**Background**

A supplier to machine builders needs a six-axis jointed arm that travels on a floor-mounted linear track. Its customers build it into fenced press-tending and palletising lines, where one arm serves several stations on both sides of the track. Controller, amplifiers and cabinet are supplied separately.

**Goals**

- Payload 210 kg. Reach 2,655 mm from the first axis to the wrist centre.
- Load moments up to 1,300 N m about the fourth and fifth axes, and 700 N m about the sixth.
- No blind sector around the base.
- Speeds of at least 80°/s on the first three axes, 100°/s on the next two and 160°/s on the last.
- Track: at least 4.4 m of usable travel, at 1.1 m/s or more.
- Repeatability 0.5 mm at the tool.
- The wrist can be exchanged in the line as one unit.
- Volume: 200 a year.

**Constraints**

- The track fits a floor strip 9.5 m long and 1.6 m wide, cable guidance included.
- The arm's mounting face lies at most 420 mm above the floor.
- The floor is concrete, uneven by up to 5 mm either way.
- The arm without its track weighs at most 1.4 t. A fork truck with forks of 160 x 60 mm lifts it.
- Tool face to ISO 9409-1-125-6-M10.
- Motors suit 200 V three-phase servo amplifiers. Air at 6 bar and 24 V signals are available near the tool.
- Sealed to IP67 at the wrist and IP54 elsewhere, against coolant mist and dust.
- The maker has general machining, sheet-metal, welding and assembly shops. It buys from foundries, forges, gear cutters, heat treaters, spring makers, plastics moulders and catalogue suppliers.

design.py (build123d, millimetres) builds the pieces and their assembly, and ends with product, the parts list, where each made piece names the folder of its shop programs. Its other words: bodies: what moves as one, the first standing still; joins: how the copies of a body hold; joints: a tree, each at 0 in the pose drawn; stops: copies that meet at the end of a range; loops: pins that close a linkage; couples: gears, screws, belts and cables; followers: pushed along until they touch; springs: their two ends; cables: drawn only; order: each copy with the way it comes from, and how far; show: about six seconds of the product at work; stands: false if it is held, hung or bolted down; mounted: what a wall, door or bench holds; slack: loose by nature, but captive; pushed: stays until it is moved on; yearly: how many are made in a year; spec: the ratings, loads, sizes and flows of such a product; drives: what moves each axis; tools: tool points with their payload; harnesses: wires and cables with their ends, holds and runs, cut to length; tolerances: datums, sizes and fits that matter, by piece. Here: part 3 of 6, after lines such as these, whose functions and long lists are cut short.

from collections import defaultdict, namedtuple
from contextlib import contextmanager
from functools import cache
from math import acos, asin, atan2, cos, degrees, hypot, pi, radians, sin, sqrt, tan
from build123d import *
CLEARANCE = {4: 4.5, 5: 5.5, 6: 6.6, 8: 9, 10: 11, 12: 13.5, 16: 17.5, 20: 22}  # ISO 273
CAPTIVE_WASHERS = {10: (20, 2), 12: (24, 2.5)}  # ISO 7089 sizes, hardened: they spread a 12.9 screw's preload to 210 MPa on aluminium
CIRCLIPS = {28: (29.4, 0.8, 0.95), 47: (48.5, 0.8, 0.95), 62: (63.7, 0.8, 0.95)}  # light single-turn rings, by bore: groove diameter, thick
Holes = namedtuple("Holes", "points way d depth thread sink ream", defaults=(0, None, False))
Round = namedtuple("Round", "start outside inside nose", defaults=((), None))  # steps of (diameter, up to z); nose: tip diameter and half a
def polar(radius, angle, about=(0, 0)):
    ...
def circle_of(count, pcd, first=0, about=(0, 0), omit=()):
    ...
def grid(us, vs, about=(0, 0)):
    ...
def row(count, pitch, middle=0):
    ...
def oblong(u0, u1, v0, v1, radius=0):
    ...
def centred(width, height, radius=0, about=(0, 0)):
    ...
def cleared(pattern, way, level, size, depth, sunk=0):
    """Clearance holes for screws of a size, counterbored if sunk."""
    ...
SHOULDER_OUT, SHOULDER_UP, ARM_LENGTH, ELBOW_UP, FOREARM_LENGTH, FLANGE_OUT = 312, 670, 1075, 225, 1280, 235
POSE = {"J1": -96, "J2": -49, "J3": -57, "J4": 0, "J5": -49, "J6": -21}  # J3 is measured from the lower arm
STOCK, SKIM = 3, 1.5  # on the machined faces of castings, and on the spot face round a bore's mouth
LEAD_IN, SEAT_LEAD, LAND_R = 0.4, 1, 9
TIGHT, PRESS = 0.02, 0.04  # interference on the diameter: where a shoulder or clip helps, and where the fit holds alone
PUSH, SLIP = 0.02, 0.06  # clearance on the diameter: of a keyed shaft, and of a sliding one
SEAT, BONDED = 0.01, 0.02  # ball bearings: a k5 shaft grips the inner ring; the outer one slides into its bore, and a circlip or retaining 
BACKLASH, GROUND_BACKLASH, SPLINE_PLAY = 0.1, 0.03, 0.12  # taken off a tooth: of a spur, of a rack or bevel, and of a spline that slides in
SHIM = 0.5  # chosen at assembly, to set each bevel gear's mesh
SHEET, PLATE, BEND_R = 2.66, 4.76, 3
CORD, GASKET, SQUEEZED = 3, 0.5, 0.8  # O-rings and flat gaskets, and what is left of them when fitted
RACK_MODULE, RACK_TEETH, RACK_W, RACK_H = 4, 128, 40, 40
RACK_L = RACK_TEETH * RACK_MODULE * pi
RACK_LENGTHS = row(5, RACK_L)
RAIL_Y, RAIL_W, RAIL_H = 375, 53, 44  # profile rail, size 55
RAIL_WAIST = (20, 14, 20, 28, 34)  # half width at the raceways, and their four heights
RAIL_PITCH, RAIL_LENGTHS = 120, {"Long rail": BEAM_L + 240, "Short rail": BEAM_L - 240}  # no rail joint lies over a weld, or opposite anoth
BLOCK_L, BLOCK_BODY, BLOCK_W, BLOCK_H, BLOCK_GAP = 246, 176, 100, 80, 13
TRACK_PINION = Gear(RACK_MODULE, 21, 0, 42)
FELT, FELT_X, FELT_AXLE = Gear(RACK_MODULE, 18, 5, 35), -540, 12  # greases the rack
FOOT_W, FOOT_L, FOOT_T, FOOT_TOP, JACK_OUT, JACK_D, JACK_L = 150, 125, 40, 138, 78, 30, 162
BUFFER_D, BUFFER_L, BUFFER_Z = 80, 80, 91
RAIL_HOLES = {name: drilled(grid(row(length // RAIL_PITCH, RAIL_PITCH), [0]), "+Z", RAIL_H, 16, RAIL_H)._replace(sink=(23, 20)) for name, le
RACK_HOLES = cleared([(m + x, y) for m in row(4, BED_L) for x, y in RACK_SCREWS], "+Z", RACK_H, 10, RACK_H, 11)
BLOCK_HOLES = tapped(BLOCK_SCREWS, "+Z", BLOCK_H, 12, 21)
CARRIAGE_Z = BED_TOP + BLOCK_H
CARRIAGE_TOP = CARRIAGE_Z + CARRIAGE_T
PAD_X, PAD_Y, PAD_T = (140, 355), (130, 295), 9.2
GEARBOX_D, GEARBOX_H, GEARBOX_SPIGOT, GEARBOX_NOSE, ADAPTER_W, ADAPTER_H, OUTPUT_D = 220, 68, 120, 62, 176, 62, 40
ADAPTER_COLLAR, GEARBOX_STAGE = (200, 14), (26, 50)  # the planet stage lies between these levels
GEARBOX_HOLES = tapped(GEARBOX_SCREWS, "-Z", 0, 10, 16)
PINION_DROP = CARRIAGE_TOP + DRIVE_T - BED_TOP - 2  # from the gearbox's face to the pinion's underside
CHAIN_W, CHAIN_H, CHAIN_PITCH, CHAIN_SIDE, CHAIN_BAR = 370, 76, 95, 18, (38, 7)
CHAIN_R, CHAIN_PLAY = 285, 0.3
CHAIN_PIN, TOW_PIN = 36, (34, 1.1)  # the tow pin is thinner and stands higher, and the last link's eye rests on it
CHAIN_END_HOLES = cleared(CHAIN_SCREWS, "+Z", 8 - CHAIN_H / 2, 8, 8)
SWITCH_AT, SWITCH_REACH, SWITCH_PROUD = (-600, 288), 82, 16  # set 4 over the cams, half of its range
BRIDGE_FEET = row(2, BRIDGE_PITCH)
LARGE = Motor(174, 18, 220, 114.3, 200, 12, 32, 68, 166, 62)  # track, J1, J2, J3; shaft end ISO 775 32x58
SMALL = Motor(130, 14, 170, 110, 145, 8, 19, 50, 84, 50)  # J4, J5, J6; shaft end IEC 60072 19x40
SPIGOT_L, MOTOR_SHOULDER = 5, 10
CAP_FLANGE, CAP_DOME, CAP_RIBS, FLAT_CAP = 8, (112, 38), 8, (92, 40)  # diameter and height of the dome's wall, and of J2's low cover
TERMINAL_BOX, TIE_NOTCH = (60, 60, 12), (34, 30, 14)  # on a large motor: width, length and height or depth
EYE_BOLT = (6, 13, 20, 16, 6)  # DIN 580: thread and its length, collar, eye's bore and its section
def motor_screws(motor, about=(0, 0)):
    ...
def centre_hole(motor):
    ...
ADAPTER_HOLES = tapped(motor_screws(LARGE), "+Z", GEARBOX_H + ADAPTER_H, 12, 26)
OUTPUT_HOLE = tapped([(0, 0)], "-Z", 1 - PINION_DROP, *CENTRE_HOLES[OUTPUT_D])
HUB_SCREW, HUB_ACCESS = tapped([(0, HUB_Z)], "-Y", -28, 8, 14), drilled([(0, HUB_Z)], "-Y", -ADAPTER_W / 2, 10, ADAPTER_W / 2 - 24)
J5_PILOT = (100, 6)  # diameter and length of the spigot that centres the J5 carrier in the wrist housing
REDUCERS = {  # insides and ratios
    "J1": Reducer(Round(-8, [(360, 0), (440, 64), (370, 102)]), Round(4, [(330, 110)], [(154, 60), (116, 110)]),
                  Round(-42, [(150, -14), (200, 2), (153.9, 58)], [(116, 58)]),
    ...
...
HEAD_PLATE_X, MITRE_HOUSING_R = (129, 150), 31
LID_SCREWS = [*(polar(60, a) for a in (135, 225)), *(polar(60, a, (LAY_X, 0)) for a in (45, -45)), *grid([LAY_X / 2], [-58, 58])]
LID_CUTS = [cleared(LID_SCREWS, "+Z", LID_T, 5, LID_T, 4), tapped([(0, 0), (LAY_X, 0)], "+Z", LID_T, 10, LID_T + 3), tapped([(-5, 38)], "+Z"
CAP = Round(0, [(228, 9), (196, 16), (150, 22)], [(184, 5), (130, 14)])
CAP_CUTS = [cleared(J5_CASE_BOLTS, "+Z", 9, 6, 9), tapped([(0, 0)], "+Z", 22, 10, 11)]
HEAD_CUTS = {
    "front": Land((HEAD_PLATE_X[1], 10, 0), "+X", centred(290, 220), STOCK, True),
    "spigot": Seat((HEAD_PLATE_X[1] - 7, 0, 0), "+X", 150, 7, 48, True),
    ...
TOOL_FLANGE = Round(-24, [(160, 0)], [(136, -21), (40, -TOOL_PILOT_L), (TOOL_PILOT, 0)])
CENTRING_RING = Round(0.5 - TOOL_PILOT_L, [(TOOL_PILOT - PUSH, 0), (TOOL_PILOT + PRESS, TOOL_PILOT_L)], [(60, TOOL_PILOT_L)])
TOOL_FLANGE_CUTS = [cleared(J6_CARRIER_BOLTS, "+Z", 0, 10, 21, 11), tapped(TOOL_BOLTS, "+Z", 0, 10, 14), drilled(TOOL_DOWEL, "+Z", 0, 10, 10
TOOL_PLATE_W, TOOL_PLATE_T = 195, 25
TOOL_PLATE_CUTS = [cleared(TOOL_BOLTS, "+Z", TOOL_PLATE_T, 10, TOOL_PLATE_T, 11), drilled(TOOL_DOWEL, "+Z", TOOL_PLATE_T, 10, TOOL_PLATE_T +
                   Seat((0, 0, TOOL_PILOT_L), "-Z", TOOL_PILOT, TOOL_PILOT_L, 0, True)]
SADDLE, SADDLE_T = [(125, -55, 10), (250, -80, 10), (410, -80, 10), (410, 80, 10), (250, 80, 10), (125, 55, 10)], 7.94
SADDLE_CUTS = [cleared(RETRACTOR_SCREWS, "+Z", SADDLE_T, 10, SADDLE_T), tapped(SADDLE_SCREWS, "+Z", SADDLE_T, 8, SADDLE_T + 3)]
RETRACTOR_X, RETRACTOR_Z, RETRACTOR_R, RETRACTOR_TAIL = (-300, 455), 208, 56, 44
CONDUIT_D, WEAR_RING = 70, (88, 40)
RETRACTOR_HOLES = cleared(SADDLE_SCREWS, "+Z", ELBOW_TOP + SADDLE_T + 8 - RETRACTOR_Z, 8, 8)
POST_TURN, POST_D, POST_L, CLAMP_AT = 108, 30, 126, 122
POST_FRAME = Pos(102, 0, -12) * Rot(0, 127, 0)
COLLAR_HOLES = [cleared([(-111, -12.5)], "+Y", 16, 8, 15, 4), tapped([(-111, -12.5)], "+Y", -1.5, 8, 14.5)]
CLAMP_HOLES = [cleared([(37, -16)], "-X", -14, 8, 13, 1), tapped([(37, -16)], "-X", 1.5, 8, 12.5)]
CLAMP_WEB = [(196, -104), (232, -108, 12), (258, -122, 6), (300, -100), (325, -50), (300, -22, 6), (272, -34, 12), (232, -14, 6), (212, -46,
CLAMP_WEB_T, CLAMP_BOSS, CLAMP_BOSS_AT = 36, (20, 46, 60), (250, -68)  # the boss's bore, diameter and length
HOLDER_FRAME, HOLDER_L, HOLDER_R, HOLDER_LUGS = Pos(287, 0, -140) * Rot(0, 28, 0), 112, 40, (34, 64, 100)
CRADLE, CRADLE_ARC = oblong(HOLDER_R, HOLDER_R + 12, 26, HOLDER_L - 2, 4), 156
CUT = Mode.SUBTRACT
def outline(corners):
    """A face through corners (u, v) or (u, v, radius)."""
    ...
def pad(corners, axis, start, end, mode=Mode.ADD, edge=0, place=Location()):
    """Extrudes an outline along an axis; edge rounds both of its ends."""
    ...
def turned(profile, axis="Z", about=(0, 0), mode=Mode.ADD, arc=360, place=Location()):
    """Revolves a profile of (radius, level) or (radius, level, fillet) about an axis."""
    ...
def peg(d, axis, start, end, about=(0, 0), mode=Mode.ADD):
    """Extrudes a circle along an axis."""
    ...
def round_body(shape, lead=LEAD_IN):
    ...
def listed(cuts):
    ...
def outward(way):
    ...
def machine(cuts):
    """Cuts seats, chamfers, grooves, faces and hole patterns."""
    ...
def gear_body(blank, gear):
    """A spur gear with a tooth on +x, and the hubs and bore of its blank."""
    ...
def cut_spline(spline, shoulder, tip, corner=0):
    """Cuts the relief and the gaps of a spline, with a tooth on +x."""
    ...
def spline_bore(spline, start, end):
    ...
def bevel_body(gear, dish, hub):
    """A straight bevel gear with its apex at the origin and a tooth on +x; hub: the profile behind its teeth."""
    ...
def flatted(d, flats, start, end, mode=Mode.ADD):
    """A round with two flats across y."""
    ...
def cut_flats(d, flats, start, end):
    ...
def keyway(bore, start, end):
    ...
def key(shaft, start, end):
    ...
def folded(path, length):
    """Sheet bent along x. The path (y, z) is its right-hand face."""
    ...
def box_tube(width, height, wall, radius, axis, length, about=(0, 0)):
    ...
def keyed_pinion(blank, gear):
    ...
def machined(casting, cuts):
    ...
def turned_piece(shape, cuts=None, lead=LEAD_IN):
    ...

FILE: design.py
@cache
def turret_casting():
    with BuildPart() as turret:
        turned(TURRET_DRUM)
        pad(DECK, "Z", DECK_Z, DECK_TOP, edge=6)
        for angle in TURRET_RIBS:
            pad(TURRET_RIB, "Y", -TURRET_RIB_T / 2, TURRET_RIB_T / 2, place=Rot(0, 0, angle))
        turned(APRON, arc=TURRET_APRON[1], place=Rot(0, 0, TURRET_APRON[0]))
        loft([Pos(0, 0, z) * outline(oblong(*sides, 28)) for z, *sides in PEDESTAL])
        turned(HOUSING, "Y", SHOULDER)
        for stopper in STOPPERS.values():
            pad(stopper.corners, "Y", *stopper.y, edge=5, place=stopper.frame)
        peg(PIN_BOSS, "Z", TURRET_Z - STOCK, DECK_Z + 3, (-DOG_X, 0))
        pad(OUTER_EAR, "Y", EAR_FACES["+Y"] - EAR_T, EAR_FACES["+Y"], edge=4)
        pad(INNER_EAR, "Y", EAR_FACES["-Y"], EAR_FACES["-Y"] + EAR_T, edge=4)
        for boss in EAR_PADS:
            pad(oblong(*boss, 6), "Y", EAR_FACES["+Y"] - 5, EAR_FACES["+Y"] + 3)
        for side in (1, -1):
            pad(oblong(*SILL_X, *SILL_Z, 10), "Y", *sorted(side * y for y in SILL_Y))
        # gear room, cable way, motor way and the cored seats
        turned([(0, 0), (GEAR_ROOM_D / 2, 0), (GEAR_ROOM_D / 2, GEAR_ROOM_TOP, 14), (59, GEAR_ROOM_TOP, 4), (59, DECK_TOP + 1), (0, DECK_TOP + 1)], mode=CUT)
        peg(PIN_D - 2 * STOCK, "Z", 0, TURRET_Z + PIN_SUNK + STOCK, (-DOG_X, 0), CUT)
        peg(76, "Z", TURRET_Z + 10, DECK_TOP + 1, J1_MOTOR_AT, CUT)
        pad(PEDESTAL_POCKET, "Y", -60, 96, CUT, edge=8)
        peg(260, "Y", 0, J2_MOTOR_FACE - STOCK, SHOULDER, CUT)
        turned([(0, 0), (33, 0), (33, J2_FLOOR + STOCK), (160, J2_FLOOR + STOCK), (160, HOUSING_FACE + 1), (0, HOUSING_FACE + 1)], "Y", SHOULDER, CUT)
        peg(TRUNNION_D - 8, "Y", EAR_FACES["-Y"] - 1, EAR_FACES["+Y"] + 1, PIVOT, CUT)
    return turret.part


@cache
def make_turret():
    return machined(turret_casting(), TURRET_CUTS)


@cache
def make_fork_pocket():
    with BuildPart() as pocket:
        box_tube(POCKET_L, POCKET_H, POCKET_WALL, POCKET_R, "X", POCKET_W, (POCKET_L / 2, 0))
        machine(POCKET_CUTS)
    return pocket.part


@cache
def make_cable_shield():
    with BuildPart() as shield:
        pad(SHIELD, "Z", 0, PLATE)
        machine(cleared(SHIELD_SCREWS, "+Z", PLATE, 8, PLATE))
        for at in SHIELD_SLOTS:
            pad(centred(6, 14, 2, at), "Z", 0, PLATE, CUT)
    return shield.part

@cache
def make_cable_mast():
    with BuildPart() as mast:
        pad(MAST, "Z", 0, MAST_T)
        machine(cleared(MAST_SCREWS, "+Z", MAST_T, 10, MAST_T))
        for tie in MAST_TIES.values():
            for at in grid(row(2, 32), [0], tie):
                pad(centred(8, 16, 2, at), "Z", 0, MAST_T, CUT)
    return mast.part


# ================================================================ made pieces: balancer and lower arm

@cache
def can_casting():
    with BuildPart() as can:
        turned(CAN)
        for side in (1, -1):
            peg(88, "Y", *sorted((side * (CAN_BORE + 1), side * (CAN_BOSS + STOCK))))
    return can.part


@cache
def make_balancer_can():
    return machined(can_casting(), CAN_CUTS)


@cache
def cover_casting():
    levels = [COVER.start - STOCK, *(z - STOCK for _, z in COVER.inside[:-2]), COVER_SKIN[-1][1]]
    core = [(d / 2 - STOCK, z) for (d, _), ends in zip(COVER.inside, zip(levels, levels[1:])) for z in ends]
    spigot = round(COVER.outside[0][0]) / 2 + STOCK
    with BuildPart() as cover:
        turned([(spigot, levels[0]), (spigot, -STOCK), *COVER_SKIN, *core[::-1]])
    return cover.part


@cache
def make_balancer_cover():
    with BuildPart() as cover:
        add(cover_casting())
        add(turned_piece(COVER), mode=Mode.INTERSECT)
        machine(COVER_CUTS)
    return cover.part


@cache
def make_balancer_piston():
    return turned_piece(PISTON, PISTON_CUTS)


@cache
def make_spring_guide():
    with BuildPart() as guide:
        turned(oblong(GUIDE_BORE / 2, GUIDE_D / 2, *GUIDE_Z))
        machine(GUIDE_CUTS)
    return guide.part


@cache
def make_balancer_rod():
    with BuildPart() as rod:
        peg(ROD_D, "Z", 0, ROD_L)
        machine(ROD_CUTS)
    return rod.part


@cache
def ring(bore, outside, width):
    with BuildPart() as piece:
        turned(oblong(bore / 2, outside / 2, 0, width))
    return piece.part


def balancer_spring(name):
    size = SPRINGS[name]
    return ring(size.outer - 2 * size.wire, size.outer, SPRING_FITTED)


def make_outer_spring():
    return balancer_spring("Outer spring")


def make_middle_spring():
    return balancer_spring("Middle spring")


def make_inner_spring():
    return balancer_spring("Inner spring")


@cache
def make_trunnion_pin():
    return turned_piece(TRUNNION, TRUNNION_CUTS)


@cache
def make_crank_pin():
    return turned_piece(CRANK_PIN, CRANK_PIN_CUTS)


def arm_section(z, inner, outer, deep, shallow, wall=0):
    r = ARM_CORNER - wall / 2
    return Pos(0, 0, z) * outline([(wall - deep, inner + wall, r), (deep - wall, inner + wall, r),
                                   (shallow - wall, outer - wall, r), (wall - shallow, outer - wall, r)])


def arm_channel(wall=0):
    """The groove in the outer face that the harness lies in, with a ramp at each end."""
    (z0, z1), floor = CHANNEL_Z, CHANNEL_FLOOR - wall
    pad([(floor + 90, z0 - 150), (floor, z0 + 90, 80), (floor, z1 - 90, 80), (floor + 90, z1 + 150)], "X", -CHANNEL_W / 2 - wall, CHANNEL_W / 2 + wall, CUT)


@cache
def arm_casting():
    with BuildPart() as room:
        loft([arm_section(*r, ARM_WALL) for r in ARM_ROWS])
        arm_channel(ARM_WALL)
        for (d, level, z), hub in zip(HUB_RELIEFS, (SHOULDER_HUB, ELBOW_HUB)):
            peg(d + 2 * ARM_WALL, "Y", 0, level + ARM_WALL + 9, (0, z), CUT)
            peg(2 * hub[3][0], "Y", 0, 400, (0, z), CUT)
        for at in GUARD_SCREWS + grid(BRIDGE_FEET, [z for z, _ in ARM_BRIDGES]):
            peg(26, "Y", CHANNEL_FLOOR + 4, 400, at, CUT)
    with BuildPart() as arm:
        loft([arm_section(*r) for r in ARM_ROWS])
        arm_channel()
        for d, level, z in HUB_RELIEFS:
            peg(d, "Y", 0, level, (0, z), CUT)
        for hub, z in ((SHOULDER_HUB, 0), (ELBOW_HUB, ARM_LENGTH)):
            peg(2 * hub[1][0] + 4, "Y", 0, 400, (0, z), CUT)
            turned(hub, "Y", (0, z))
        for lug in CRANK_LUGS:
            pad(CRANK_LUG, "Y", *lug)
        peg(TRUNNION_D - 4, "Y", CRANK_LUGS[0][1] - 1, BALANCER_Y - EYE_GAP / 2 + STOCK, (-CRANK, 0))
        pad(J3_LUG, "Y", *J3_LUG_Y)
        turned([(0, 280), (9, 280), (8, 292, 3), (0, 292)], "Y", HUB_PIP)
        pad(STOP_LUG, "X", *STOP_LUG_R, edge=4, place=Rot(0, -STOP_LUG_TURN, 0))
        add(room.part, mode=CUT)
        pad(HUB_TEAR, "Y", J2_WEB + STOCK, 400, CUT)
        pad(centred(*HUB_WINDOW, (0, J2_WEB + 14)), "Z", 120, 175, CUT)
        for z in CORE_WINDOWS:
            pad(centred(*CORE_WINDOW, 20, (0, z)), "Y", CHANNEL_FLOOR - 2 * ARM_WALL, CHANNEL_FLOOR + 1, CUT)
    return arm.part


@cache
def make_lower_arm():
    return machined(arm_casting(), ARM_CUTS)


@cache
def make_cable_guard():
    with BuildPart() as guard:
        pad(GUARD, "Z", 0, SHEET)
        machine(cleared(GUARD_SCREWS, "+Z", SHEET, 6, SHEET))
    return guard.part


# ================================================================ made pieces: elbow and forearm

@cache
def elbow_casting():
    x0, x1 = ELBOW_TRUNK_X
    with BuildPart() as elbow:
        pad(ELBOW_TRUNK, "X", x0, x1, edge=14)
        pad(ELBOW_WEB, "Y", J3_MOTOR_FACE + 4, 52)
        turned(ELBOW_DRUM, "X")
        pad(oblong(*ELBOW_TOP_PAD, 14), "Z", 100, ELBOW_TOP)
        for turn, span in zip(J3_STOP_TURNS, J3_STOP_SPANS):
            for inner, top in ((J3_STOP_R[0], J3_STOP_Y), (144, J3_CASE_FACE - 5)):
                ends = (turn, (inner, J3_STOP_R[1])), (turn + span, (J3_STOP_R[1], inner))
                pad([(*polar(r, a, ELBOW), 4) for a, radii in ends for r in radii], "Y", 46, top)
        pad(HOOD_RIB, "X", HOOD_AT[0] - HOOD_RIB_T, HOOD_AT[0])
        peg(HARNESS_WAY_D + 2 * ELBOW_WALL, "Y", 46, ELBOW_SIDE, HARNESS_WAY)
        pad(ELBOW_ROOM, "X", x0 + ELBOW_WALL, x1 - ELBOW_WALL, CUT, edge=8)
        turned(oblong(FOREARM_BORE / 2 - 1, 124, 240, x1), "X")
        pad(GEAR_CASE, "X", ELBOW_BACK - STOCK, GEAR_CASE_FRONT)
        pad(GEAR_CASE_RELIEF, "X", GEAR_BAY_X[0], GEAR_CASE_FRONT + 1, CUT)
        turned([(0, GEAR_CASE_FRONT - 1), (58, GEAR_CASE_FRONT - 1), (48, REAR_SEAL_X + SEAL_BACK, 4), (0, REAR_SEAL_X + SEAL_BACK)], "X")
        turned(ELBOW_BARREL, "Y", ELBOW)
        # gear room, shaft way, reducer seat and harness way
        for d, at in GEAR_ROOM:
            peg(d, "X", 0, GEAR_ROOM_FRONT, at, CUT)
        for d, at in GEAR_BAYS:
            peg(d, "X", *GEAR_BAY_X, at, CUT)
        peg(84, "X", 0, REAR_SEAL_X - SEAL_SEAT - STOCK, mode=CUT)
        peg(SEAL_CORE, "X", 0, REAR_SEAL_X + SEAL_BACK + 1, mode=CUT)
        peg(FOREARM_BORE, "X", REAR_SEAL_X + SEAL_BACK + 5, ELBOW_FRONT + 10, mode=CUT)
        turned([(0, 0), (33, 0), (33, J3_CASE_FACE - 39), *J3_RECESS, (117, J3_CASE_FACE - 39), (117, 130), (0, 130)], "Y", ELBOW, CUT)
        peg(HARNESS_WAY_D, "Y", -200, 200, HARNESS_WAY, CUT)
        pad(centred(*ELBOW_WINDOW, 16, ELBOW_COVER_AT), "Y", ELBOW_RIGHT - 1, ELBOW_RIGHT + ELBOW_WALL + 5, CUT)
    return elbow.part


@cache
def make_elbow_housing():
    return machined(elbow_casting(), ELBOW_CUTS)


@cache
def make_motor_plate():
    with BuildPart() as plate:
        pad(GEAR_CASE, "X", MOTOR_FACE, PLATE_FRONT)
        machine(MOTOR_PLATE_CUTS)
    return plate.part


@cache
def make_plate_gasket():
    with BuildPart() as gasket:
        pad(GEAR_CASE, "Z", 0, GASKET)
        for d, at in [*GEAR_ROOM, *((CLEARANCE[8], at) for at in PLATE_SCREWS), *((10.5, at) for at in PLATE_DOWELS)]:
            peg(d, "Z", 0, GASKET, at, CUT)
    return gasket.part


@cache
def make_elbow_cover():
    with BuildPart() as cover:
        pad(centred(*ELBOW_COVER, 10, ELBOW_COVER_AT), "Z", 0, SHEET)
        machine(cleared(ELBOW_COVER_SCREWS, "+Z", SHEET, 6, SHEET))
    return cover.part


@cache
def make_harness_hood():
    with BuildPart() as hood:
        folded(HOOD_FOLD, HOOD_W)
        machine([HOOD_HOLES, HOOD_TIE_HOLES])
    return hood.part


@cache
def make_retractor_saddle():
    with BuildPart() as saddle:
        pad(SADDLE, "Z", 0, SADDLE_T)
        machine(SADDLE_CUTS)
    return saddle.part


@cache
def wheel(joint):
    blank, shaft = WHEEL_BLANKS[joint], SHAFTS[joint]
    with BuildPart() as gear:
        gear_body(blank, WHEELS[joint])
        spline_bore(shaft.spline, blank.start, blank.outside[-1][1])
    return gear.part


@cache
def drive_shaft(joint):
    size = SHAFTS[joint]
    with BuildPart() as shaft:
        round_body(Round(size.start, [(size.d, size.end)]))
        if size.wall:
            peg(size.d - 2 * size.wall, "Z", size.start, size.end, mode=CUT)
        else:
            machine(TAIL_HOLE)
        if joint == "J5":
            machine(STEADY_WAYS)
            machine(STEADY_SEATS)
        cut_spline(size.spline, size.rear, size.start, RELIEF_R)
        cut_spline(size.spline, size.front, size.end, RELIEF_R)
    return shaft.part


def make_j4_wheel():
    return wheel("J4")


def make_j5_wheel():
    return wheel("J5")


def make_j6_wheel():
    return wheel("J6")


@cache
def make_j4_pinion():
    return keyed_pinion(PINION_BLANKS["J4"], PINIONS["J4"])


@cache
def make_j5_pinion():
    return keyed_pinion(PINION_BLANKS["J5"], PINIONS["J5"])


@cache
def make_j6_pinion():
    return keyed_pinion(PINION_BLANKS["J6"], PINIONS["J6"])


@cache
def make_j4_idler():
    with BuildPart() as gear:
        gear_body(IDLER_BLANK, IDLER)
    return gear.part


@cache
def make_idler_pin():
    return turned_piece(IDLER_PIN)


def make_j4_shaft():
    return drive_shaft("J4")


def make_j5_shaft():
    return drive_shaft("J5")


def make_j6_shaft():
    return drive_shaft("J6")


@cache
def forearm_casting():
    with BuildPart() as forearm:
        turned(FOREARM, "X")
        for x in FOREARM_BOSSES:
            turned([(0, 60), (20, 60), (17, FOREARM_BOSS_TOP, 2), (0, FOREARM_BOSS_TOP)], "Z", (x, 0))
    return forearm.part


@cache
def make_forearm():
    return machined(forearm_casting(), FOREARM_CUTS)


# ================================================================ made pieces: wrist

@cache
def wrist_casting():
    with BuildPart() as wrist:
        loft([Plane.YZ.offset(x) * outline(centred(2 * w, 2 * h, h - 1)) for x, w, h in NECK_ROWS])
        turned([(0, WRIST_BACK - 5), (WRIST_FLANGE_R, WRIST_BACK - 5), (WRIST_FLANGE_R, WRIST_BACK + WRIST_FLANGE_T + STOCK, 5), (0, WRIST_BACK + WRIST_FLANGE_T + STOCK)], "X")
        turned(BARREL, "Y")
        pad(FLANGE_WEB, "Y", *FLANGE_WEB_Y, edge=3)
        turned([(0, -60), (BARREL_BORE / 2, -60), (BARREL_BORE / 2, BARREL_ROOF, 12), (27, BARREL_ROOF, 2), (27, 80), (0, 80)], "Y", mode=CUT)
        turned([(0, -300), (48, -300), (48, -240, 20), (39, -195, 20), (NECK_BORE / 2, -160, 20), (NECK_BORE / 2, -PINION_CLIP - 15, 3), (28, -PINION_CLIP - 1), (28, 0), (0, 0)],
               "X", mode=CUT)
    return wrist.part


@cache
def make_wrist_housing():
    return machined(wrist_casting(), WRIST_CUTS)


def gear_case(front):
    return [(-CASE_R, -CASE_R, CASE_R - 8), (front, -CASE_R, 36), (front, CASE_R, 36), (-CASE_R, CASE_R, CASE_R - 8)]


@cache
def head_casting():
    with BuildPart() as head:
        pad(HEAD_PLATE, "X", HEAD_PLATE_X[0], HEAD_PLATE_X[1] + STOCK)
        pad(gear_case(HEAD_PLATE_X[1] + 2), "Y", CASE_Y[0], CASE_Y[1] + STOCK, edge=2.5)
        turned([(0, RING_Y[0] - STOCK), (RING_R, RING_Y[0] - STOCK), (RING_R, RING_Y[1], 4), (0, RING_Y[1])], "Y")
        turned([(0, PIVOT_BOSS[1]), (PIVOT_BOSS[0] / 2, PIVOT_BOSS[1], 3), (PIVOT_BOSS[0] / 2 + 3, CASE_Y[0] + 1), (0, CASE_Y[0] + 1)], "Y")
        pad(HEAD_WEB, "Y", RING_Y[0] + 4, RING_Y[1] - 4)
        turned([(0, -12), (MITRE_HOUSING_R, -12, 16), (MITRE_HOUSING_R, CASE_Y[0] + 5), (0, CASE_Y[0] + 5)], "Y", (LAY_X, 0))
        pad(oblong(1 - MITRE_HOUSING_R, CASE_Y[0] + 5, 1 - MITRE_HOUSING_R, MITRE_HOUSING_R - 1, 16), "X", LAY_X + 6, HEAD_PLATE_X[0] + 2)
        pad(CASE_ROOM, "Y", CASE_FLOOR, CASE_Y[1] + 20, CUT, edge=3)
        peg(194, "Y", RING_Y[0] - 10, RING_Y[1] + 1, mode=CUT)
        peg(PIVOT_SEAL[1] - 2 * STOCK, "Y", PIVOT_BOSS[1] - 1, CASE_FLOOR + 1, mode=CUT)
        turned([(0, -4), (24, -4, 10), (24, 34, 3), (0, 34)], "Y", (LAY_X, 0), CUT)
        turned([(0, LAY_X + 9), (24.5, LAY_X + 9, 4), (24.5, 160), (0, 160)], "X", mode=CUT)
    return head.part


@cache
def make_wrist_head():
    return machined(head_casting(), HEAD_CUTS)


@cache
def make_pivot_sleeve():
    return turned_piece(SLEEVE, [SLEEVE_GROOVE], SEAT_LEAD)


@cache
def make_cross_shaft():
    with BuildPart() as shaft:
        round_body(CROSS_SHAFT)
        for start, end in CROSS_FLATS:
            cut_flats(*MITRE_SEAT, start, end)
        machine(CROSS_HOLE)
    return shaft.part


@cache
def make_input_shaft():
    with BuildPart() as shaft:
        round_body(INPUT_SHAFT)
        cut_flats(*MITRE_SEAT, INPUT_SHAFT.start, MITRE_BACK)
        cut_spline(SHAFTS["J6"].spline, *INPUT_SPLINE)
    return shaft.part


@cache
def make_spline_sleeve():
    with BuildPart() as sleeve:
        round_body(SPLINE_SLEEVE)
        spline_bore(SHAFTS["J6"].spline, SPLINE_SLEEVE.start, SPLINE_SLEEVE.outside[0][1])
    return sleeve.part


@cache
def make_wrist_spur():
    with BuildPart() as gear:
        gear_body(WRIST_SPUR_BLANK, WRIST_SPUR)
        flatted(*SPUR_SOCKET, SPUR_PILOT[1], WRIST_SPUR.end, CUT)
    return gear.part


@cache
def make_gear_cover():
    with BuildPart() as cover:
        pad(gear_case(HEAD_PLATE_X[1]), "Z", 0, LID_T)
        machine(LID_CUTS)
    return cover.part


@cache
def make_cover_gasket():
    with BuildPart() as gasket:
        pad(gear_case(HEAD_PLATE_X[1]), "Z", 0, GASKET)
        pad(CASE_ROOM, "Z", 0, GASKET, CUT)
        machine(cleared(LID_SCREWS, "+Z", GASKET, 5, GASKET))
    return gasket.part


@cache
def make_j5_cap():
    return turned_piece(CAP, CAP_CUTS)


@cache
def make_tool_flange():
    return turned_piece(TOOL_FLANGE, TOOL_FLANGE_CUTS)


@cache
def make_pinion_spacer():
    return turned_piece(PINION_SPACER)


@cache
def make_centring_ring():
    return turned_piece(CENTRING_RING)

@cache
def make_adapter_plate():
    with BuildPart() as plate:
        pad(centred(TOOL_PLATE_W, TOOL_PLATE_W), "Z", 0, TOOL_PLATE_T)
        machine(TOOL_PLATE_CUTS)
    return plate.part


# ================================================================ bought pieces

SOCKET_HEADS = {4: (7, 3), 5: (8.5, 4), 6: (10, 5), 8: (13, 6), 10: (16, 8), 12: (18, 10), 14: (21, 12), 16: (24, 14), 20: (30, 17)}  # ISO 4762


def hexagon(flats):
    return circle_of(6, flats / cos(pi / 6))


@cache
def make_screw(size, length):
    head, socket = SOCKET_HEADS[size]
    with BuildPart() as screw:
        turned([(0, -length), (size / 2, -length), (size / 2, 0), (head / 2, 0), (head / 2, 0.9 * size), (0.44 * head, size), (0, size)])
        pad(hexagon(socket), "Z", 0.45 * size, size, CUT)
    return screw.part


@cache
def make_washer_screw(size, length):
    """Its origin is under the washer."""
    outside, thickness = CAPTIVE_WASHERS[size]
    with BuildPart() as screw:
        peg(outside, "Z", 0, thickness)
        with Locations((0, 0, thickness)):
            add(make_screw(size, length))
    return screw.part


@cache
def make_button_screw():
    with BuildPart() as screw:
        turned([(0, -12), (4, -12), (4, 0), (7, 0), (6.5, 4.4, 3.5), (0, 4.4)])
        pad(hexagon(5), "Z", 1.6, 4.4, CUT)
    return screw.part


@cache
def make_set_screw(size, length):
    with BuildPart() as screw:
        peg(size, "Z", -length, 0)
        pad(hexagon(size / 2), "Z", -0.4 * length, 0, CUT)
    return screw.part


@cache
def make_jack_screw():
    with BuildPart() as screw:
        peg(JACK_D, "Z", 0, JACK_L - 18)
        pad(hexagon(24), "Z", JACK_L - 18, JACK_L)
        peg(CLEARANCE[16], "Z", 0, JACK_L, mode=CUT)
    return screw.part


@cache
def make_nut(size, insert=0):
    flats, height = {8: (13, 6.8), 18: (24, 4), 22: (27, 6), 30: (41, 24)}[size]
    with BuildPart() as nut:
        pad(hexagon(flats), "Z", 0, height)
        if insert:
            peg(flats - 1, "Z", height, height + insert)
        peg(size, "Z", 0, height + insert, mode=CUT)
    return nut.part


@cache
def lathed(*profile):
    with BuildPart() as piece:
        turned(profile)
    return piece.part


@cache
def make_bush(bore, outside, width):
    return turned_piece(Round(0, [(outside + PRESS, width)], [(bore + SLIP, width)]))


def make_shim(bore):
    return ring(bore + 0.1, SHIMS[bore], SHIM)


def make_grommet(hole):
    r = hole / 2
    return lathed((r - 2, -10), (r + 0.2, -10), (r + 0.2, 0), (r + 5, 0), (r + 5, 4, 2), (r - 2, 4, 3))


@cache
def make_edge_guard():
    half, slot = MAST_T / 2 + EDGE_GUARD_WALL, MAST_T / 2 - 0.2
    with BuildPart() as guard:
        pad([(-half, -EDGE_GUARD_WALL, 4), (half, -EDGE_GUARD_WALL, 4), (half, EDGE_GUARD_GRIP, 2), (slot, EDGE_GUARD_GRIP), (slot, 0),
             (-slot, 0), (-slot, EDGE_GUARD_GRIP), (-half, EDGE_GUARD_GRIP, 2)], "X", *EDGE_GUARD_X)
    return guard.part


@cache
def make_circlip(bore):
    d, thickness, _ = CIRCLIPS[bore]
    with BuildPart() as clip:
        turned(oblong(d / 2 - 3.2, d / 2, 0, thickness), arc=345)
    return clip.part


def make_dowel(d=10, length=24):
    return lathed(*oblong(0, d / 2, 0, length))


@cache
def make_diamond_pin(d=10, length=24, head=9.96, land=2):
    """A dowel whose free half bears on two lands across y only, so that it clocks a piece that something else centres."""
    with BuildPart() as pin:
        pad([(side * x, side * y) for side in (1, -1) for x, y in ((land / 2, -d / 2), (land / 2, 0.5 - d / 2), (0.3 * d, 0), (land / 2, d / 2 - 0.5), (land / 2, d / 2))], "Z", length / 2 - 0.5, length)
        peg(head, "Z", 0, length, mode=Mode.INTERSECT)
        peg(d + 0.015, "Z", 0, length / 2 - 0.5)
    return pin.part


def make_buffer():
    return lathed((0, -16), (6, -16), (6, 0), (BUFFER_D / 2, 0), (BUFFER_D / 2 - 3, BUFFER_L, 14), (0, BUFFER_L))


def make_stop_pad(d, thickness, stud):
    return lathed((0, -14), (stud / 2, -14), (stud / 2, 0), (d / 2, 0), (d / 2, thickness, 2), (0, thickness))


@cache
def hex_fitting(thread, reach, flats, height, nose, length, bore=0, deep=0):
    with BuildPart() as fitting:
        peg(thread, "Z", -reach, 0)
        pad(hexagon(flats), "Z", 0, height)
        peg(nose, "Z", height - 1, length)
        if bore:
            peg(bore, "Z", length - deep, length, mode=CUT)
    return fitting.part


def make_grease_nipple():
    return hex_fitting(10, 8, 13, 4, 6.5, 10)


def make_air_coupling():
    return hex_fitting(22, 11, 27, 10, 20, 30, 5.5, 41)


def make_signal_socket():
    return hex_fitting(25, 11, 30, 6, 23, 20)


def make_limit_switch():
    return lathed((0, -SWITCH_REACH), (9, -SWITCH_REACH), (9, SWITCH_PROUD - 10), (6, SWITCH_PROUD - 10), (6, SWITCH_PROUD), (0, SWITCH_PROUD))


def rail_section(play=0):
    waist, *levels = RAIL_WAIST
    side = [(RAIL_W / 2, 0), *zip((RAIL_W / 2, waist, waist, RAIL_W / 2), levels), (RAIL_W / 2, RAIL_H - 3), (RAIL_W / 2 - 3, RAIL_H + play)]
    return [(y + play, z) for y, z in side] + [(-y - play, z) for y, z in side[::-1]]


@cache
def make_rail(name):
    with BuildPart() as rail:
        pad(rail_section(), "X", *row(2, RAIL_LENGTHS[name]))
        machine(RAIL_HOLES[name])
    return rail.part


@cache
def make_guide_block():
    with BuildPart() as block:
        pad(oblong(-BLOCK_W / 2, BLOCK_W / 2, BLOCK_GAP, BLOCK_H), "X", -BLOCK_BODY / 2, BLOCK_BODY / 2)
        pad(rail_section(0.05), "X", -BLOCK_L, BLOCK_L, CUT)
        machine(BLOCK_HOLES)
    return block.part


@cache
def make_block_wipers():
    with BuildPart() as wiper:
        for turn in (0, 180):
            pad(oblong(1 - BLOCK_W / 2, BLOCK_W / 2 - 1, BLOCK_GAP, BLOCK_H - 2, 3), "X", BLOCK_BODY / 2, BLOCK_L / 2, place=Rot(0, 0, turn))
        pad(rail_section(0.2), "X", -BLOCK_L, BLOCK_L, CUT)
    return wiper.part


@cache
def make_rack():
    m, pitch, lean = RACK_MODULE, pi * RACK_MODULE, tan(radians(20))
    tooth = [(side * (pitch / 4 - GROUND_BACKLASH / 2 - y * lean), y) for side, y in ((-1, -1.25 * m), (-1, m), (1, m), (1, -1.25 * m))]
    with BuildPart() as rack:
        pad([(-RACK_L / 2, m - RACK_W), (-RACK_L / 2, -1.25 * m), *((x + u, v) for x in row(RACK_TEETH, pitch) for u, v in tooth),
             (RACK_L / 2, -1.25 * m), (RACK_L / 2, m - RACK_W)], "Z", 0, RACK_H)
    return Part([machined(Pos(x, 0, 0) * rack.part, RACK_HOLES._replace(points=[p for p in RACK_HOLES.points if abs(p[0] - x) < RACK_L / 2])).solid() for x in RACK_LENGTHS])


@cache
def make_felt_pinion():
    with BuildPart() as pinion:
        gear_body(Round(FELT.start, [(FELT.module * (FELT.teeth + 2), FELT.end)], [(FELT_AXLE + 0.1, FELT.end)]), FELT)
    return pinion.part


@cache
def make_felt_axle():
    r, middle = FELT_AXLE / 2, (FELT.start + FELT.end) / 2
    with BuildPart() as axle:
        turned([(0, 2), (r + 3, 2), (r + 3, FELT.start - 0.2), (r, FELT.start - 0.2), (r, FELT.end + 0.2), (r + 3, FELT.end + 0.2), (r + 3, BLOCK_H), (5, BLOCK_H), (5, BLOCK_H + 14), (0, BLOCK_H + 14)])
        pad(hexagon(19), "Z", BLOCK_H - 12, BLOCK_H)
        peg(4, "Z", middle - 3, BLOCK_H + 14, mode=CUT)
        peg(3, "X", 0, r, (0, middle), CUT)
    return axle.part


def chain_cheeks(pin, toward, reach, outer, d=CHAIN_PIN, lift=0):
    """Half of each side plate, round one pin: the outer half has the eye, the inner one the pin."""
    r, y = CHAIN_H / 2 - CHAIN_PLAY, CHAIN_W / 2
    cheek = [(pin + toward * reach, -r), (pin + toward * reach, r), (pin - toward * r, r, r - 0.1), (pin - toward * r, -r, r - 0.1)]
    for side in (1, -1):
        pad(cheek, "Y", *sorted((side * (y - CHAIN_SIDE / 2), side * (y if outer else y - CHAIN_SIDE))))
        peg(CHAIN_PIN + 0.4 if outer else d, "Y", *sorted((side * (y - CHAIN_SIDE / 2), side * (y + 2))), (pin, lift), CUT if outer else Mode.ADD)


@cache
def make_chain_link():
    reach = CHAIN_PITCH - CHAIN_H / 2 - 2
    with BuildPart() as link:
        chain_cheeks(0, 1, reach, False)
        chain_cheeks(CHAIN_PITCH, -1, reach, True)
    return link.part


@cache
def make_chain_bars():
    inside = CHAIN_W / 2 - CHAIN_SIDE
    with BuildPart() as bars:
        for z in row(2, CHAIN_H - 17):
            pad(centred(*CHAIN_BAR, 0, (CHAIN_PITCH / 2 - 10, z)), "Y", -inside, inside)
    return bars.part


@cache
def chain_end(outer, *pin):
    with BuildPart() as end:
        chain_cheeks(0, 1, 70, outer, *pin)
        pad(oblong(40, 70, -CHAIN_W / 2, CHAIN_W / 2), "Z", -CHAIN_H / 2, 8 - CHAIN_H / 2)
        pad(oblong(50, 70, -130, 130), "Z", -CHAIN_H / 2, 30)
        machine(CHAIN_END_HOLES)
    return end.part


def make_chain_tow_end():
    return chain_end(False, *TOW_PIN)


def make_chain_fixed_end():
    return chain_end(True)


def octagon(width, cut):
    half = width / 2
    return [(x * c - y * s, x * s + y * c) for c, s in ((1, 0), (0, 1), (-1, 0), (0, -1)) for x, y in ((half, cut - half), (half, half - cut))]


def motor_sockets(motor):
    """The mouths of a motor's power and pulse coder sockets, and the way their plugs come out."""
    if motor is LARGE:
        return (motor.flange / 2 + 20, 0, TERMINAL_BOX[1] / 2 - motor.length), (72, 0, -motor.length - 25), "+X"
    return (60, 0, -motor.length - 14), (0, 0, -motor.length - motor.cap_l - 10), "-Z"


def motor_holes(motor):
    return cleared(motor_screws(motor), "-Z", -motor.flange_t, motor.screw, motor.flange_t)


def lifting_holes():
    """In two opposite corner flats of a large motor."""
    return [Holes([(*polar(LARGE.flange * 0.695 / sqrt(2), a), 44 - LARGE.length)], (*polar(1, a), 0), EYE_BOLT[0], 16, EYE_BOLT[1] + 1) for a in (-45, 135)]


@cache
def make_eye_bolt():
    thread, length, collar, bore, section = EYE_BOLT
    with BuildPart() as eye:
        turned([(0, -length), (thread / 2, -length), (thread / 2, 0), (collar / 2, 0), (collar / 2, 3), (section / 2, 6), (0, 6)])
        with Locations(Pos(0, 0, 8 + bore / 2) * Rot(0, 90, 0)):
            Torus((bore + section) / 2, section / 2)
    return eye.part


@cache
def make_stator(motor):
    w, back, (power, _, way) = motor.flange, -motor.length, motor_sockets(motor)
    with BuildPart() as stator:
        pad(octagon(w, 0.06 * w), "Z", -motor.flange_t, 0)
        pad(octagon(w - 6, 0.29 * w), "Z", back + 70, -motor.flange_t)
        pad(octagon(w, 0.305 * w), "Z", back, back + 0.4 * motor.length + 4)
        peg(motor.spigot - SLIP, "Z", 0, SPIGOT_L)
        if way == "+X":
            pad(centred(*TERMINAL_BOX[:2], 6, power[1:]), "X", w / 2 - 5, w / 2 + TERMINAL_BOX[2])
            peg(40, "X", w / 2 - 5, power[0], power[1:])
            for angle in range(45, 360, 90):
                pad(centred(2 * TIE_NOTCH[2], TIE_NOTCH[0], 6, (w / 2, 0)), "Z", back, back + TIE_NOTCH[1], CUT, place=Rot(0, 0, angle))
            machine(lifting_holes())
        else:
            peg(24, "Z", power[2], back + 30, power[:2])
        turned([(0, back), (32, back), (32, back + 2), (0.36 * w, back + 2), (0.36 * w, back + 42), (motor.shaft / 2 + 3, back + 42), (motor.shaft / 2 + 3, back + 54), (0.29 * w, back + 54),
                (0.29 * w, -24), (motor.shaft / 2 + 3, -24), (motor.shaft / 2 + 3, SPIGOT_L), (0, SPIGOT_L)], mode=CUT)
        machine(motor_holes(motor))
    return stator.part


@cache
def make_rotor(motor):
    back, journal, drum = -motor.length, motor.shaft / 2 + 2.97, 0.29 * motor.flange - 1
    with BuildPart() as rotor:
        turned([(0, back - 14), (24, back - 14), (24, back - 12), (6, back - 12), (6, back), (journal, back), (journal, back + 32), (drum, back + 32), (drum, back + 38),
                (journal, back + 38), (journal, back + 54.2), (drum, back + 54.2), (drum, -24.2), (journal, -24.2), (journal, MOTOR_SHOULDER),
                ((motor.shaft - PUSH) / 2, MOTOR_SHOULDER), ((motor.shaft - PUSH) / 2, motor.shaft_l), (0, motor.shaft_l)])
        key(motor.shaft, MOTOR_SHOULDER + 4, motor.shaft_l - 4)
        machine(centre_hole(motor))
    return rotor.part


def make_brake(motor):
    return lathed(*oblong(motor.shaft / 2 + 6, 0.36 * motor.flange, 2 - motor.length, 31.6 - motor.length))


@cache
def make_coder(motor):
    back = -motor.length
    with BuildPart() as board:
        peg(64, "Z", back - 21.6, back - 20)
        pad(centred(10, 14, 0, (19, 0)), "Z", back - 20, back - 15)
        pad(centred(16, 16), "Z", back - 24, back - 21.6)
    return board.part


def coder_cap(motor, flange, skin, height):
    """A cap's flange, skin and socket, round the pulse coder's room; the skin is (radius, height, fillet) from the flange up."""
    back, r, (_, socket, way) = -motor.length, flange / 2, motor_sockets(motor)
    turned([(u, back - v, *corner) for u, v, *corner in [(32, 0), (r, 0), (r, CAP_FLANGE, 2), *skin, (0, height), (0, height - 6), (32, height - 6, 8)]])
    if way == "+X":
        peg(20, "X", 34, socket[0], socket[1:])
    else:
        peg(16, "Z", socket[2], back - height + 2)


@cache
def make_large_coder_cap():
    r, wall, foot = CAP_DOME[0] / 2, CAP_DOME[1], -LARGE.length - CAP_FLANGE
    with BuildPart() as cap:
        coder_cap(LARGE, LARGE.cap, [(r + 2, CAP_FLANGE, 2), (r, wall, 4), (34, LARGE.cap_l, 6)], LARGE.cap_l)
        for k in range(CAP_RIBS):
            pad([(r - 6, foot + 1), (r + 9, foot + 1), (r + 6, -LARGE.length - wall, 3), (r - 6, -LARGE.length - wall)], "Y", -5, 5, place=Rot(0, 0, 360 * (k + 0.5) / CAP_RIBS))
        pad(oblong(8, 44, -16, 16, 4), "Z", -LARGE.length - LARGE.cap_l - 10, 5 - LARGE.length - LARGE.cap_l)
    return cap.part


@cache
def make_flat_coder_cap():
    with BuildPart() as cap:
        coder_cap(LARGE, LARGE.flange - 2 * TIE_NOTCH[2] - 2, [(FLAT_CAP[0] / 2, CAP_FLANGE, 2), (FLAT_CAP[0] / 2 - 3, FLAT_CAP[1], 4)], FLAT_CAP[1])
    return cap.part


@cache
def make_small_coder_cap():
    with BuildPart() as cap:
        coder_cap(SMALL, SMALL.cap, [(37, CAP_FLANGE, 2), (35, SMALL.cap_l, 12)], SMALL.cap_l)
    return cap.part


def pin_ring(reducer):
    """Where the cycloid discs run: the case's ring of pins stands in between the carrier's two plates."""
    carrier = reducer.carrier
    (d, end), start = carrier.outside[-1], carrier.start
    return d / 2, start + 0.25 * (end - start), start + 0.55 * (end - start)


def eased(shape):
    return shape._replace(outside=[(d - SLIP, z) for d, z in shape.outside])


def ring_groove(mean, start, end):
    turned(oblong(mean / 2 - 2.6, (mean + CORD) / 2, start, end), mode=CUT)


@cache
def make_reducer_case(joint):
    size = REDUCERS[joint]
    r, z0, z1 = pin_ring(size)
    with BuildPart() as case:
        round_body(eased(size.case)._replace(inside=[(2 * r, z0), (2 * r - 12, z1), (2 * r, size.case.outside[-1][1])]))
        if joint in CASE_COVERS:
            bore, windows = CASE_COVERS[joint]
            turned(oblong(bore / 2, r + 1, size.case.start, size.case.start + 1.5))
            for at in windows:
                peg(30, "Z", size.case.start, size.case.start + 1.5, at, CUT)
        if joint in CASE_RINGS:
            ring_groove(CASE_RINGS[joint], 0, SQUEEZED * CORD)
        if joint == "J5":
            ring_groove(CAP_RING, size.case.start, size.case.start + SQUEEZED * CORD)
        machine([size.case_holes, *CASE_PORTS.get(joint, [])])
    return case.part


@cache
def make_reducer_carrier(joint):
    size = REDUCERS[joint]
    (r, z0, z1), face = pin_ring(size), size.carrier.outside[-1][1]
    with BuildPart() as carrier:
        round_body(eased(size.carrier))
        turned(oblong(r - 6.1, r + 1, z0 - 0.05, z1 + 0.05), mode=CUT)
        if joint in CARRIER_RINGS:
            ring_groove(CARRIER_RINGS[joint], face - SQUEEZED * CORD, face)
        if joint not in SEAL_DEPTHS:
            turned(oblong(0, size.carrier.inside[0][0] / 2 + 4.1, INPUT_COLLAR[0] - 0.05, INPUT_COLLAR[1] + 0.05), mode=CUT)
        if joint == "J5":
            round_body(Round(face - 1, [(J5_PILOT[0] - PUSH, face + J5_PILOT[1])], [(size.carrier.inside[0][0] + 4, face + J5_PILOT[1])]))
        machine([size.carrier_holes, *listed((CARRIER_DOWELS | CENTRE_PORTS).get(joint, []))])
    return carrier.part


@cache
def make_reducer_input(joint):
    size = REDUCERS[joint]
    shape = size.input
    with BuildPart() as shaft:
        round_body(shape)
        if joint not in SEAL_DEPTHS:
            turned(oblong(size.carrier.inside[0][0] / 2 - 1, size.carrier.inside[0][0] / 2 + 4, *INPUT_COLLAR))
        if joint == "J1":
            machine(CENTRE_HUB_HOLES)
        elif joint == "J4":
            spline_bore(SHAFTS[joint].spline, shape.start, 12)
        elif joint == "J5":
            flatted(*BEVEL_SEAT, shape.outside[-1][1], 84)
        elif joint == "J6":
            flatted(*MITRE_SEAT, shape.start - 11 - SHIM, shape.start)
        else:
            keyway(LARGE.shaft, shape.start, shape.inside[0][1])
    return shaft.part


@cache
def make_mitre_gear():
    with BuildPart() as gear:
        bevel_body(MITRE, 0, [(13, MITRE_BACK), (0, MITRE_BACK)])
        flatted(*(size - TIGHT for size in MITRE_SEAT), 0, MITRE_BACK, CUT)
    return gear.part


@cache
def make_j5_bevel_wheel():
    with BuildPart() as gear:
        bevel_body(BEVEL_WHEEL, 25, [(37, 30), (22, 32), (22, BEVEL_BACK), (0, BEVEL_BACK)])
        flatted(BEVEL_SEAT[0] - PRESS, BEVEL_SEAT[1] - TIGHT, 0, BEVEL_BACK, CUT)
    return gear.part


@cache
def make_j5_bevel_pinion():
    seat, shoulder, (socket, end) = (40 + SEAT) / 2, PINION_BEARINGS[0] - SHIM, PINION_SOCKET
    front, rear = PINION_SPACER.start + 2, PINION_BEARINGS[1] - 2  # the shank is relieved between its two seats
    shank = [(seat, shoulder), (seat, front), (seat - 0.2, front + 2), (seat - 0.2, rear - 2), (seat, rear), (seat, PINION_CLIP + 2), (seat - 0.2, PINION_CLIP + 4), (seat - 0.2, end)]
    with BuildPart() as gear:
        bevel_body(BEVEL_PINION, 0, [(15, 45), (23, 45), (23, shoulder), *shank, (0, end)])
        peg(NEEDLE[0] + 1, "Z", 0, end, mode=CUT)
        peg(NEEDLE[1] - TIGHT, "Z", NEEDLE_AT, end, mode=CUT)
        peg(INPUT_GROOVE.bore, "Z", INPUT_BEARING, end, mode=CUT)
        machine(INPUT_GROOVE)
        spline_bore(SHAFTS["J5"].spline, socket, end)
        turned([(0, end - 3), (13.6, end - 3), (16.6, end), (0, end)], mode=CUT)
    return gear.part


@cache
def make_o_ring(mean):
    with BuildPart() as seal:
        Torus(mean / 2, CORD / 2)
    return seal.part


def make_lip_seal(bore, outside, width):
    return lathed((bore / 2 + 1, 0), (outside / 2 + 0.1, 0), (outside / 2 + 0.1, width), (outside / 2 - 2, width), (outside / 2 - 2, 2),
                  (bore / 2 + 3, 2), (bore / 2 + 3, width - 1), (bore / 2 - 0.2, width - 2))


def make_rod_wiper():
    bore, outside, width = ROD_WIPER
    return lathed((bore / 2 + 1.5, 0), (outside / 2 + 0.1, 0), (outside / 2 + 0.1, width), (bore / 2 - 0.2, width + 1))


def make_bearing_ring(number, outer):
    bore, outside, width = BEARINGS[number]
    split, face = (bore + 0.32 * (outside - bore)) / 2 + 0.02 * outer, (outside if outer else bore) / 2
    edges = row(2, width / 2 + 0.04 * outer, width / 2)
    balls = [(split, edges[0]), (split + 4, edges[0]), (split + 4, edges[1]), (split, edges[1])] if bore >= 40 else []
    return lathed((face, 0), (split, 0), *balls, (split, width), (face, width))


@cache
def make_gearbox_case():
    low, high = GEARBOX_STAGE
    with BuildPart() as case:
        turned([(OUTPUT_D / 2 + 5, -GEARBOX_NOSE), (GEARBOX_SPIGOT / 2 - 0.03, -GEARBOX_NOSE, 2), (GEARBOX_SPIGOT / 2 - 0.03, 0), (GEARBOX_D / 2, 0), (GEARBOX_D / 2 - 4, GEARBOX_H, 4),
                (28, GEARBOX_H), (28, high), (70, high), (70, low), (OUTPUT_D / 2 + 5, low)])
        machine(GEARBOX_HOLES)
    return case.part


@cache
def make_gearbox_adapter():
    top = GEARBOX_H + ADAPTER_H
    with BuildPart() as adapter:
        peg(ADAPTER_COLLAR[0], "Z", GEARBOX_H, GEARBOX_H + ADAPTER_COLLAR[1])
        pad(octagon(ADAPTER_W, 2), "Z", GEARBOX_H + ADAPTER_COLLAR[1], top)
        turned([(0, 0), (28, 0), (28, top - 7), (LARGE.spigot / 2, top - 7), (LARGE.spigot / 2, top), (0, top)], mode=CUT)
        machine([ADAPTER_HOLES, HUB_ACCESS])
    return adapter.part


@cache
def make_gearbox_output():
    shoulder, r, (low, high) = TRACK_PINION.end - PINION_DROP, OUTPUT_D / 2, GEARBOX_STAGE
    with BuildPart() as shaft:
        turned([(0, 1 - PINION_DROP), (r - PUSH / 2, 1 - PINION_DROP), (r - PUSH / 2, shoulder), (r + 4.97, shoulder), (r + 4.97, low + 0.1), (69, low + 0.1), (69, high - 0.1),
                (12, high - 0.1), (12, 38), (0, 38)])
        key(OUTPUT_D, 2 - PINION_DROP, shoulder - 2)
        machine(OUTPUT_HOLE)
    return shaft.part


@cache
def make_gearbox_input():
    top = GEARBOX_H + ADAPTER_H
    with BuildPart() as shaft:
        turned([(0, 38.5), (11.9, 38.5), (11.9, GEARBOX_STAGE[1]), (27.97, GEARBOX_STAGE[1]), (27.97, top - 12), (LARGE.shaft / 2, top - 12),
                (LARGE.shaft / 2, top - LARGE.shaft_l - 1), (0, top - LARGE.shaft_l - 1)])
        keyway(LARGE.shaft, top - LARGE.shaft_l - 1, top)
        machine(HUB_SCREW)
    return shaft.part


@cache
def make_rod_end():
    with BuildPart() as eye:
        turned([(0, -ROD_END_L - 38), (12, -ROD_END_L - 38), (12, -ROD_END_L), (19, -ROD_END_L), (19, -65), (10, -59), (10, -30), (0, -30)])
        pad([(-16, -60), (16, -60), (30, -20), (-30, -20)], "Y", -11, 11)
        peg(76, "Y", -11, 11)
        peg(44, "Y", -12, 12, mode=CUT)
    return eye.part


@cache
def make_rod_end_ball():
    half = EYE_GAP / 2 - 0.1
    with BuildPart() as ball:
        turned([(15, -half), (24, -half), (24, -11.1), (21.97, -11.1), (21.97, 11.1), (24, 11.1), (24, half), (15, half), (15, 3), (16, 2), (16, -2), (15, -3)])
        peg(3, "X", -25, 25, mode=CUT)
    return ball.part


@cache
def make_panel_socket():
    width, length, height = SOCKET_BODY
    with BuildPart() as socket:
        pad(centred(width, length, 5), "Z", 0, 4)
        pad(centred(width, length - 20, 5), "Z", 4, height)
        pad(centred(SOCKET_CUTOUT[0] - 1, SOCKET_CUTOUT[1] - 1, 3), "Z", -8, 0)
        machine(SOCKET_HOLES)
    return socket.part


@cache
def make_battery_box():
    length, height, depth = BATTERY_BOX
    with BuildPart() as box:
        pad(centred(length + 40, 30, 6), "Z", 0, 4)
        pad(centred(length, height, 6), "Z", 0, depth)
        for x in CELL_BAYS:
            pad(centred(CELL_BAY, CELL[1], 0, (x, 0)), "Z", depth - CELL_BAY, depth, CUT)
        machine([BATTERY_HOLES, BATTERY_LID_HOLES[1]])
    return box.part


@cache
def make_battery_lid():
    with BuildPart() as lid:
        pad(centred(*BATTERY_BOX[:2], 6), "Z", 0, 4)
        machine(BATTERY_LID_HOLES[0])
    return lid.part


def make_cell():
    d, length = CELL
    return lathed((0, 0), (d / 2, 0), (d / 2, length - 1.5), (4.5, length - 1.5), (4.5, length), (0, length))


@cache
def make_retractor():
    (x0, x1), r, foot = RETRACTOR_X, RETRACTOR_R, ELBOW_TOP + SADDLE_T - RETRACTOR_Z
    with BuildPart() as case:
        pad([(u, v, 22) for u, v in octagon(2 * r, 0.55 * r)], "X", x0 + RETRACTOR_TAIL, x1 - 60, edge=18)
        turned([(0, x0), (r - 2, x0, RETRACTOR_TAIL), (r - 2, x0 + 2 * RETRACTOR_TAIL), (0, x0 + 2 * RETRACTOR_TAIL)], "X")
        for side in (1, -1):  # the seam between its two shells
            pad(centred(3, 2, 0, (side * r, 0)), "X", x0 + 2 * RETRACTOR_TAIL, x1 - 95, CUT)
        turned([(0, x1 - 90), (r - 2, x1 - 90), (r + 3, x1 - 60, 10), (r + 3, x1 - 22), (r + 7, x1 - 22, 2), (r + 7, x1, 2), (0, x1)], "X")
        pad(oblong(260, 400, -79, 79, 8), "Z", foot, foot + 8)
        pad(oblong(260, 400, -36, 36, 8), "Z", foot, -30)
        for x in (130, 330):
            pad(centred(50, 56, 6, (x, 0)), "Z", 40, r + 7)
        peg(CONDUIT_D + 22, "X", x0 + RETRACTOR_TAIL, x1, mode=CUT)
        machine(RETRACTOR_HOLES)
    return case.part


def make_retractor_spring():
    return ring(CONDUIT_D + 12, CONDUIT_D + 22, RETRACTOR_X[1] - RETRACTOR_X[0] - RETRACTOR_TAIL)


def make_retractor_nut():
    return lathed((49, 0), (RETRACTOR_R + 8, 0), (RETRACTOR_R + 8, 20, 6), (49, 20))


def make_retractor_trumpet():
    return lathed((CONDUIT_D / 2 + 1, 0), (49, 0), (49, 60, 6), (CONDUIT_D / 2 + 1, 60, 5))


@cache
def make_flange_collar():
    with BuildPart() as collar:
        turned(oblong(80, 100, -23, -2, 2))
        pad(oblong(90, 116, -18, 18, 8), "Z", -22, -3)
        pad(oblong(-122, -90, -16, 16, 4), "Z", -22, -3)
        turned([(0, 0), (POST_D / 2 - 6, 0), (POST_D / 2, 10), (POST_D / 2, POST_L), (0, POST_L)], place=POST_FRAME)
        pad(oblong(-130, -70, -1.5, 1.5), "Z", -30, 0, CUT)
        machine(COLLAR_HOLES)
    return collar.part


@cache
def make_cross_clamp():
    with BuildPart() as block:
        pad(centred(52, 50, 12), "Z", -38, 16, edge=5)
        pad(oblong(-14, 14, 20, 49, 5), "Z", -32, 0)
    bore, boss, length = CLAMP_BOSS
    with BuildPart() as arm:
        pad(CLAMP_WEB, "Y", *row(2, CLAMP_WEB_T), edge=4)
        turned(oblong(bore / 2, boss / 2, *row(2, length), 3), "Y", CLAMP_BOSS_AT)
        turned(oblong(0, HOLDER_R + 9.5, 0, HOLDER_L + 30), mode=CUT, place=HOLDER_FRAME)
        turned(CRADLE, arc=CRADLE_ARC, place=HOLDER_FRAME * Rot(0, 0, 180 - CRADLE_ARC / 2))
        peg(bore + 1, "Y", -length, length, CLAMP_BOSS_AT, CUT)
    with BuildPart() as clamp:
        add([block.part, (POST_FRAME * Pos(0, 0, CLAMP_AT)).inverse() * arm.part])
        peg(POST_D, "Z", -50, POST_L - CLAMP_AT, mode=CUT)
        pad(oblong(-1.5, 1.5, 0, 52), "Z", -50, 2, CUT)
        machine(CLAMP_HOLES)
    return clamp.part


@cache
def make_conduit_holder():
    r, waist = CONDUIT_D / 2, HOLDER_R
    with BuildPart() as holder:
        turned([(r, 0), (waist + 8, 0, 4), (waist + 8, 22, 3), (waist, 24), (waist, HOLDER_L, 2), (r, HOLDER_L)])
        peg(CONDUIT_D + 2, "Z", HOLDER_L - 8, HOLDER_L - 2)
        for z in HOLDER_LUGS:  # a strap, with its lug and screw
            turned(oblong(waist - 2, waist + 9, z - 8, z + 8, 3), arc=180, place=Rot(0, 0, -90))
            pad(oblong(waist, waist + 22, -14, 14, 5), "Z", z - 10, z + 10)
            peg(13, "Y", -22, 20, (waist + 13, z))
    return holder.part


# ================================================================ where the links stand

ALONG_X, ALONG_Y, AGAINST_Y, FLIP = Plane.YZ.location, Rot(-90, 0, 0), Rot(90, 0, 0), Rot(180, 0, 0)
FLOOR = Location()
CARRIAGE_F = Pos(0, 0, CARRIAGE_Z)

BASE_F = Pos(0, 0, CARRIAGE_TOP + PAD_T)
TURRET_F = BASE_F * Rot(0, 0, POSE["J1"])
SHOULDER_F = TURRET_F * Pos(SHOULDER_OUT, 0, SHOULDER_UP)
ARM_F = SHOULDER_F * Rot(0, POSE["J2"], 0)
J3_F = ARM_F * Pos(0, 0, ARM_LENGTH) * Rot(0, -POSE["J3"], 0)
ELBOW_F = J3_F * Pos(0, 0, ELBOW_UP)
WRIST_F = ELBOW_F * Pos(FOREARM_LENGTH, 0, 0) * Rot(POSE["J4"], 0, 0)
HEAD_F = WRIST_F * Rot(0, -POSE["J5"], 0)
TOOL_F = HEAD_F * Pos(FLANGE_OUT, 0, 0) * Rot(POSE["J6"], 0, 0) * ALONG_X
BALANCER_F = TURRET_F * Pos(PIVOT[0], BALANCER_Y, PIVOT[1]) * Rot(0, degrees(atan2(CRANK_AT[0] - PIVOT[0], CRANK_AT[1] - PIVOT[1])), 0)

PLACES, BODIES, JOINS, ORDER = defaultdict(list), defaultdict(list), [], [[]]


def point(frame, *at):
    return [round(v, 3) for v in (frame * Pos(*at)).position]


def toward(frame, way="+Z"):
    return [round(v, 6) for v in (frame * Pos(outward(way).normalized())).position - frame.position]


def fit(name, body, *places):
    """Places copies of a piece on a body, and gives their names."""
    copies = [f"{name}-{len(PLACES[name]) + k + 1}" for k in range(len(places))]
    PLACES[name] += places
    BODIES[body] += copies
    return copies


def put(copies, frame=None, way="+Z", travel=100):
    ORDER[-1].append({"put": copies} | ({"from": toward(frame, way), "travel": travel} if frame else {}))
    return copies


def join(first, second, how):
    JOINS.extend([a, b, how] for a in first for b in second)


@contextmanager
def aside(name, frame, way="+Z", travel=200):
    """What is put within is built on the bench, and then brought in as one."""
    ORDER.append([])
    yield
    steps = ORDER.pop()
    ORDER[-1].append({"group": name, "steps": steps})
    put(["@" + name], frame, way, travel)


def mouths(frame, holes, lift=0):
    way = outward(holes.way)
    return [frame * Plane(Vector(p) + way * (lift - (holes.sink[1] if holes.sink else 0)), z_dir=way).location for p in holes.points]


def screw_in(name, body, frames, holes, lift=0, travel=60):
    frames = frames if isinstance(frames, list) else [frames]
    return put(fit(name, body, *(at for f in frames for at in mouths(f, holes, lift))), frames[0], holes.way, travel)


def bolt(size, length, body, frames, holes, lift=0):
    """Cap screws of class 12.9, set with thread locker."""
    return screw_in(f"Screw M{size}x{length}", body, frames, holes, lift, length + 2)
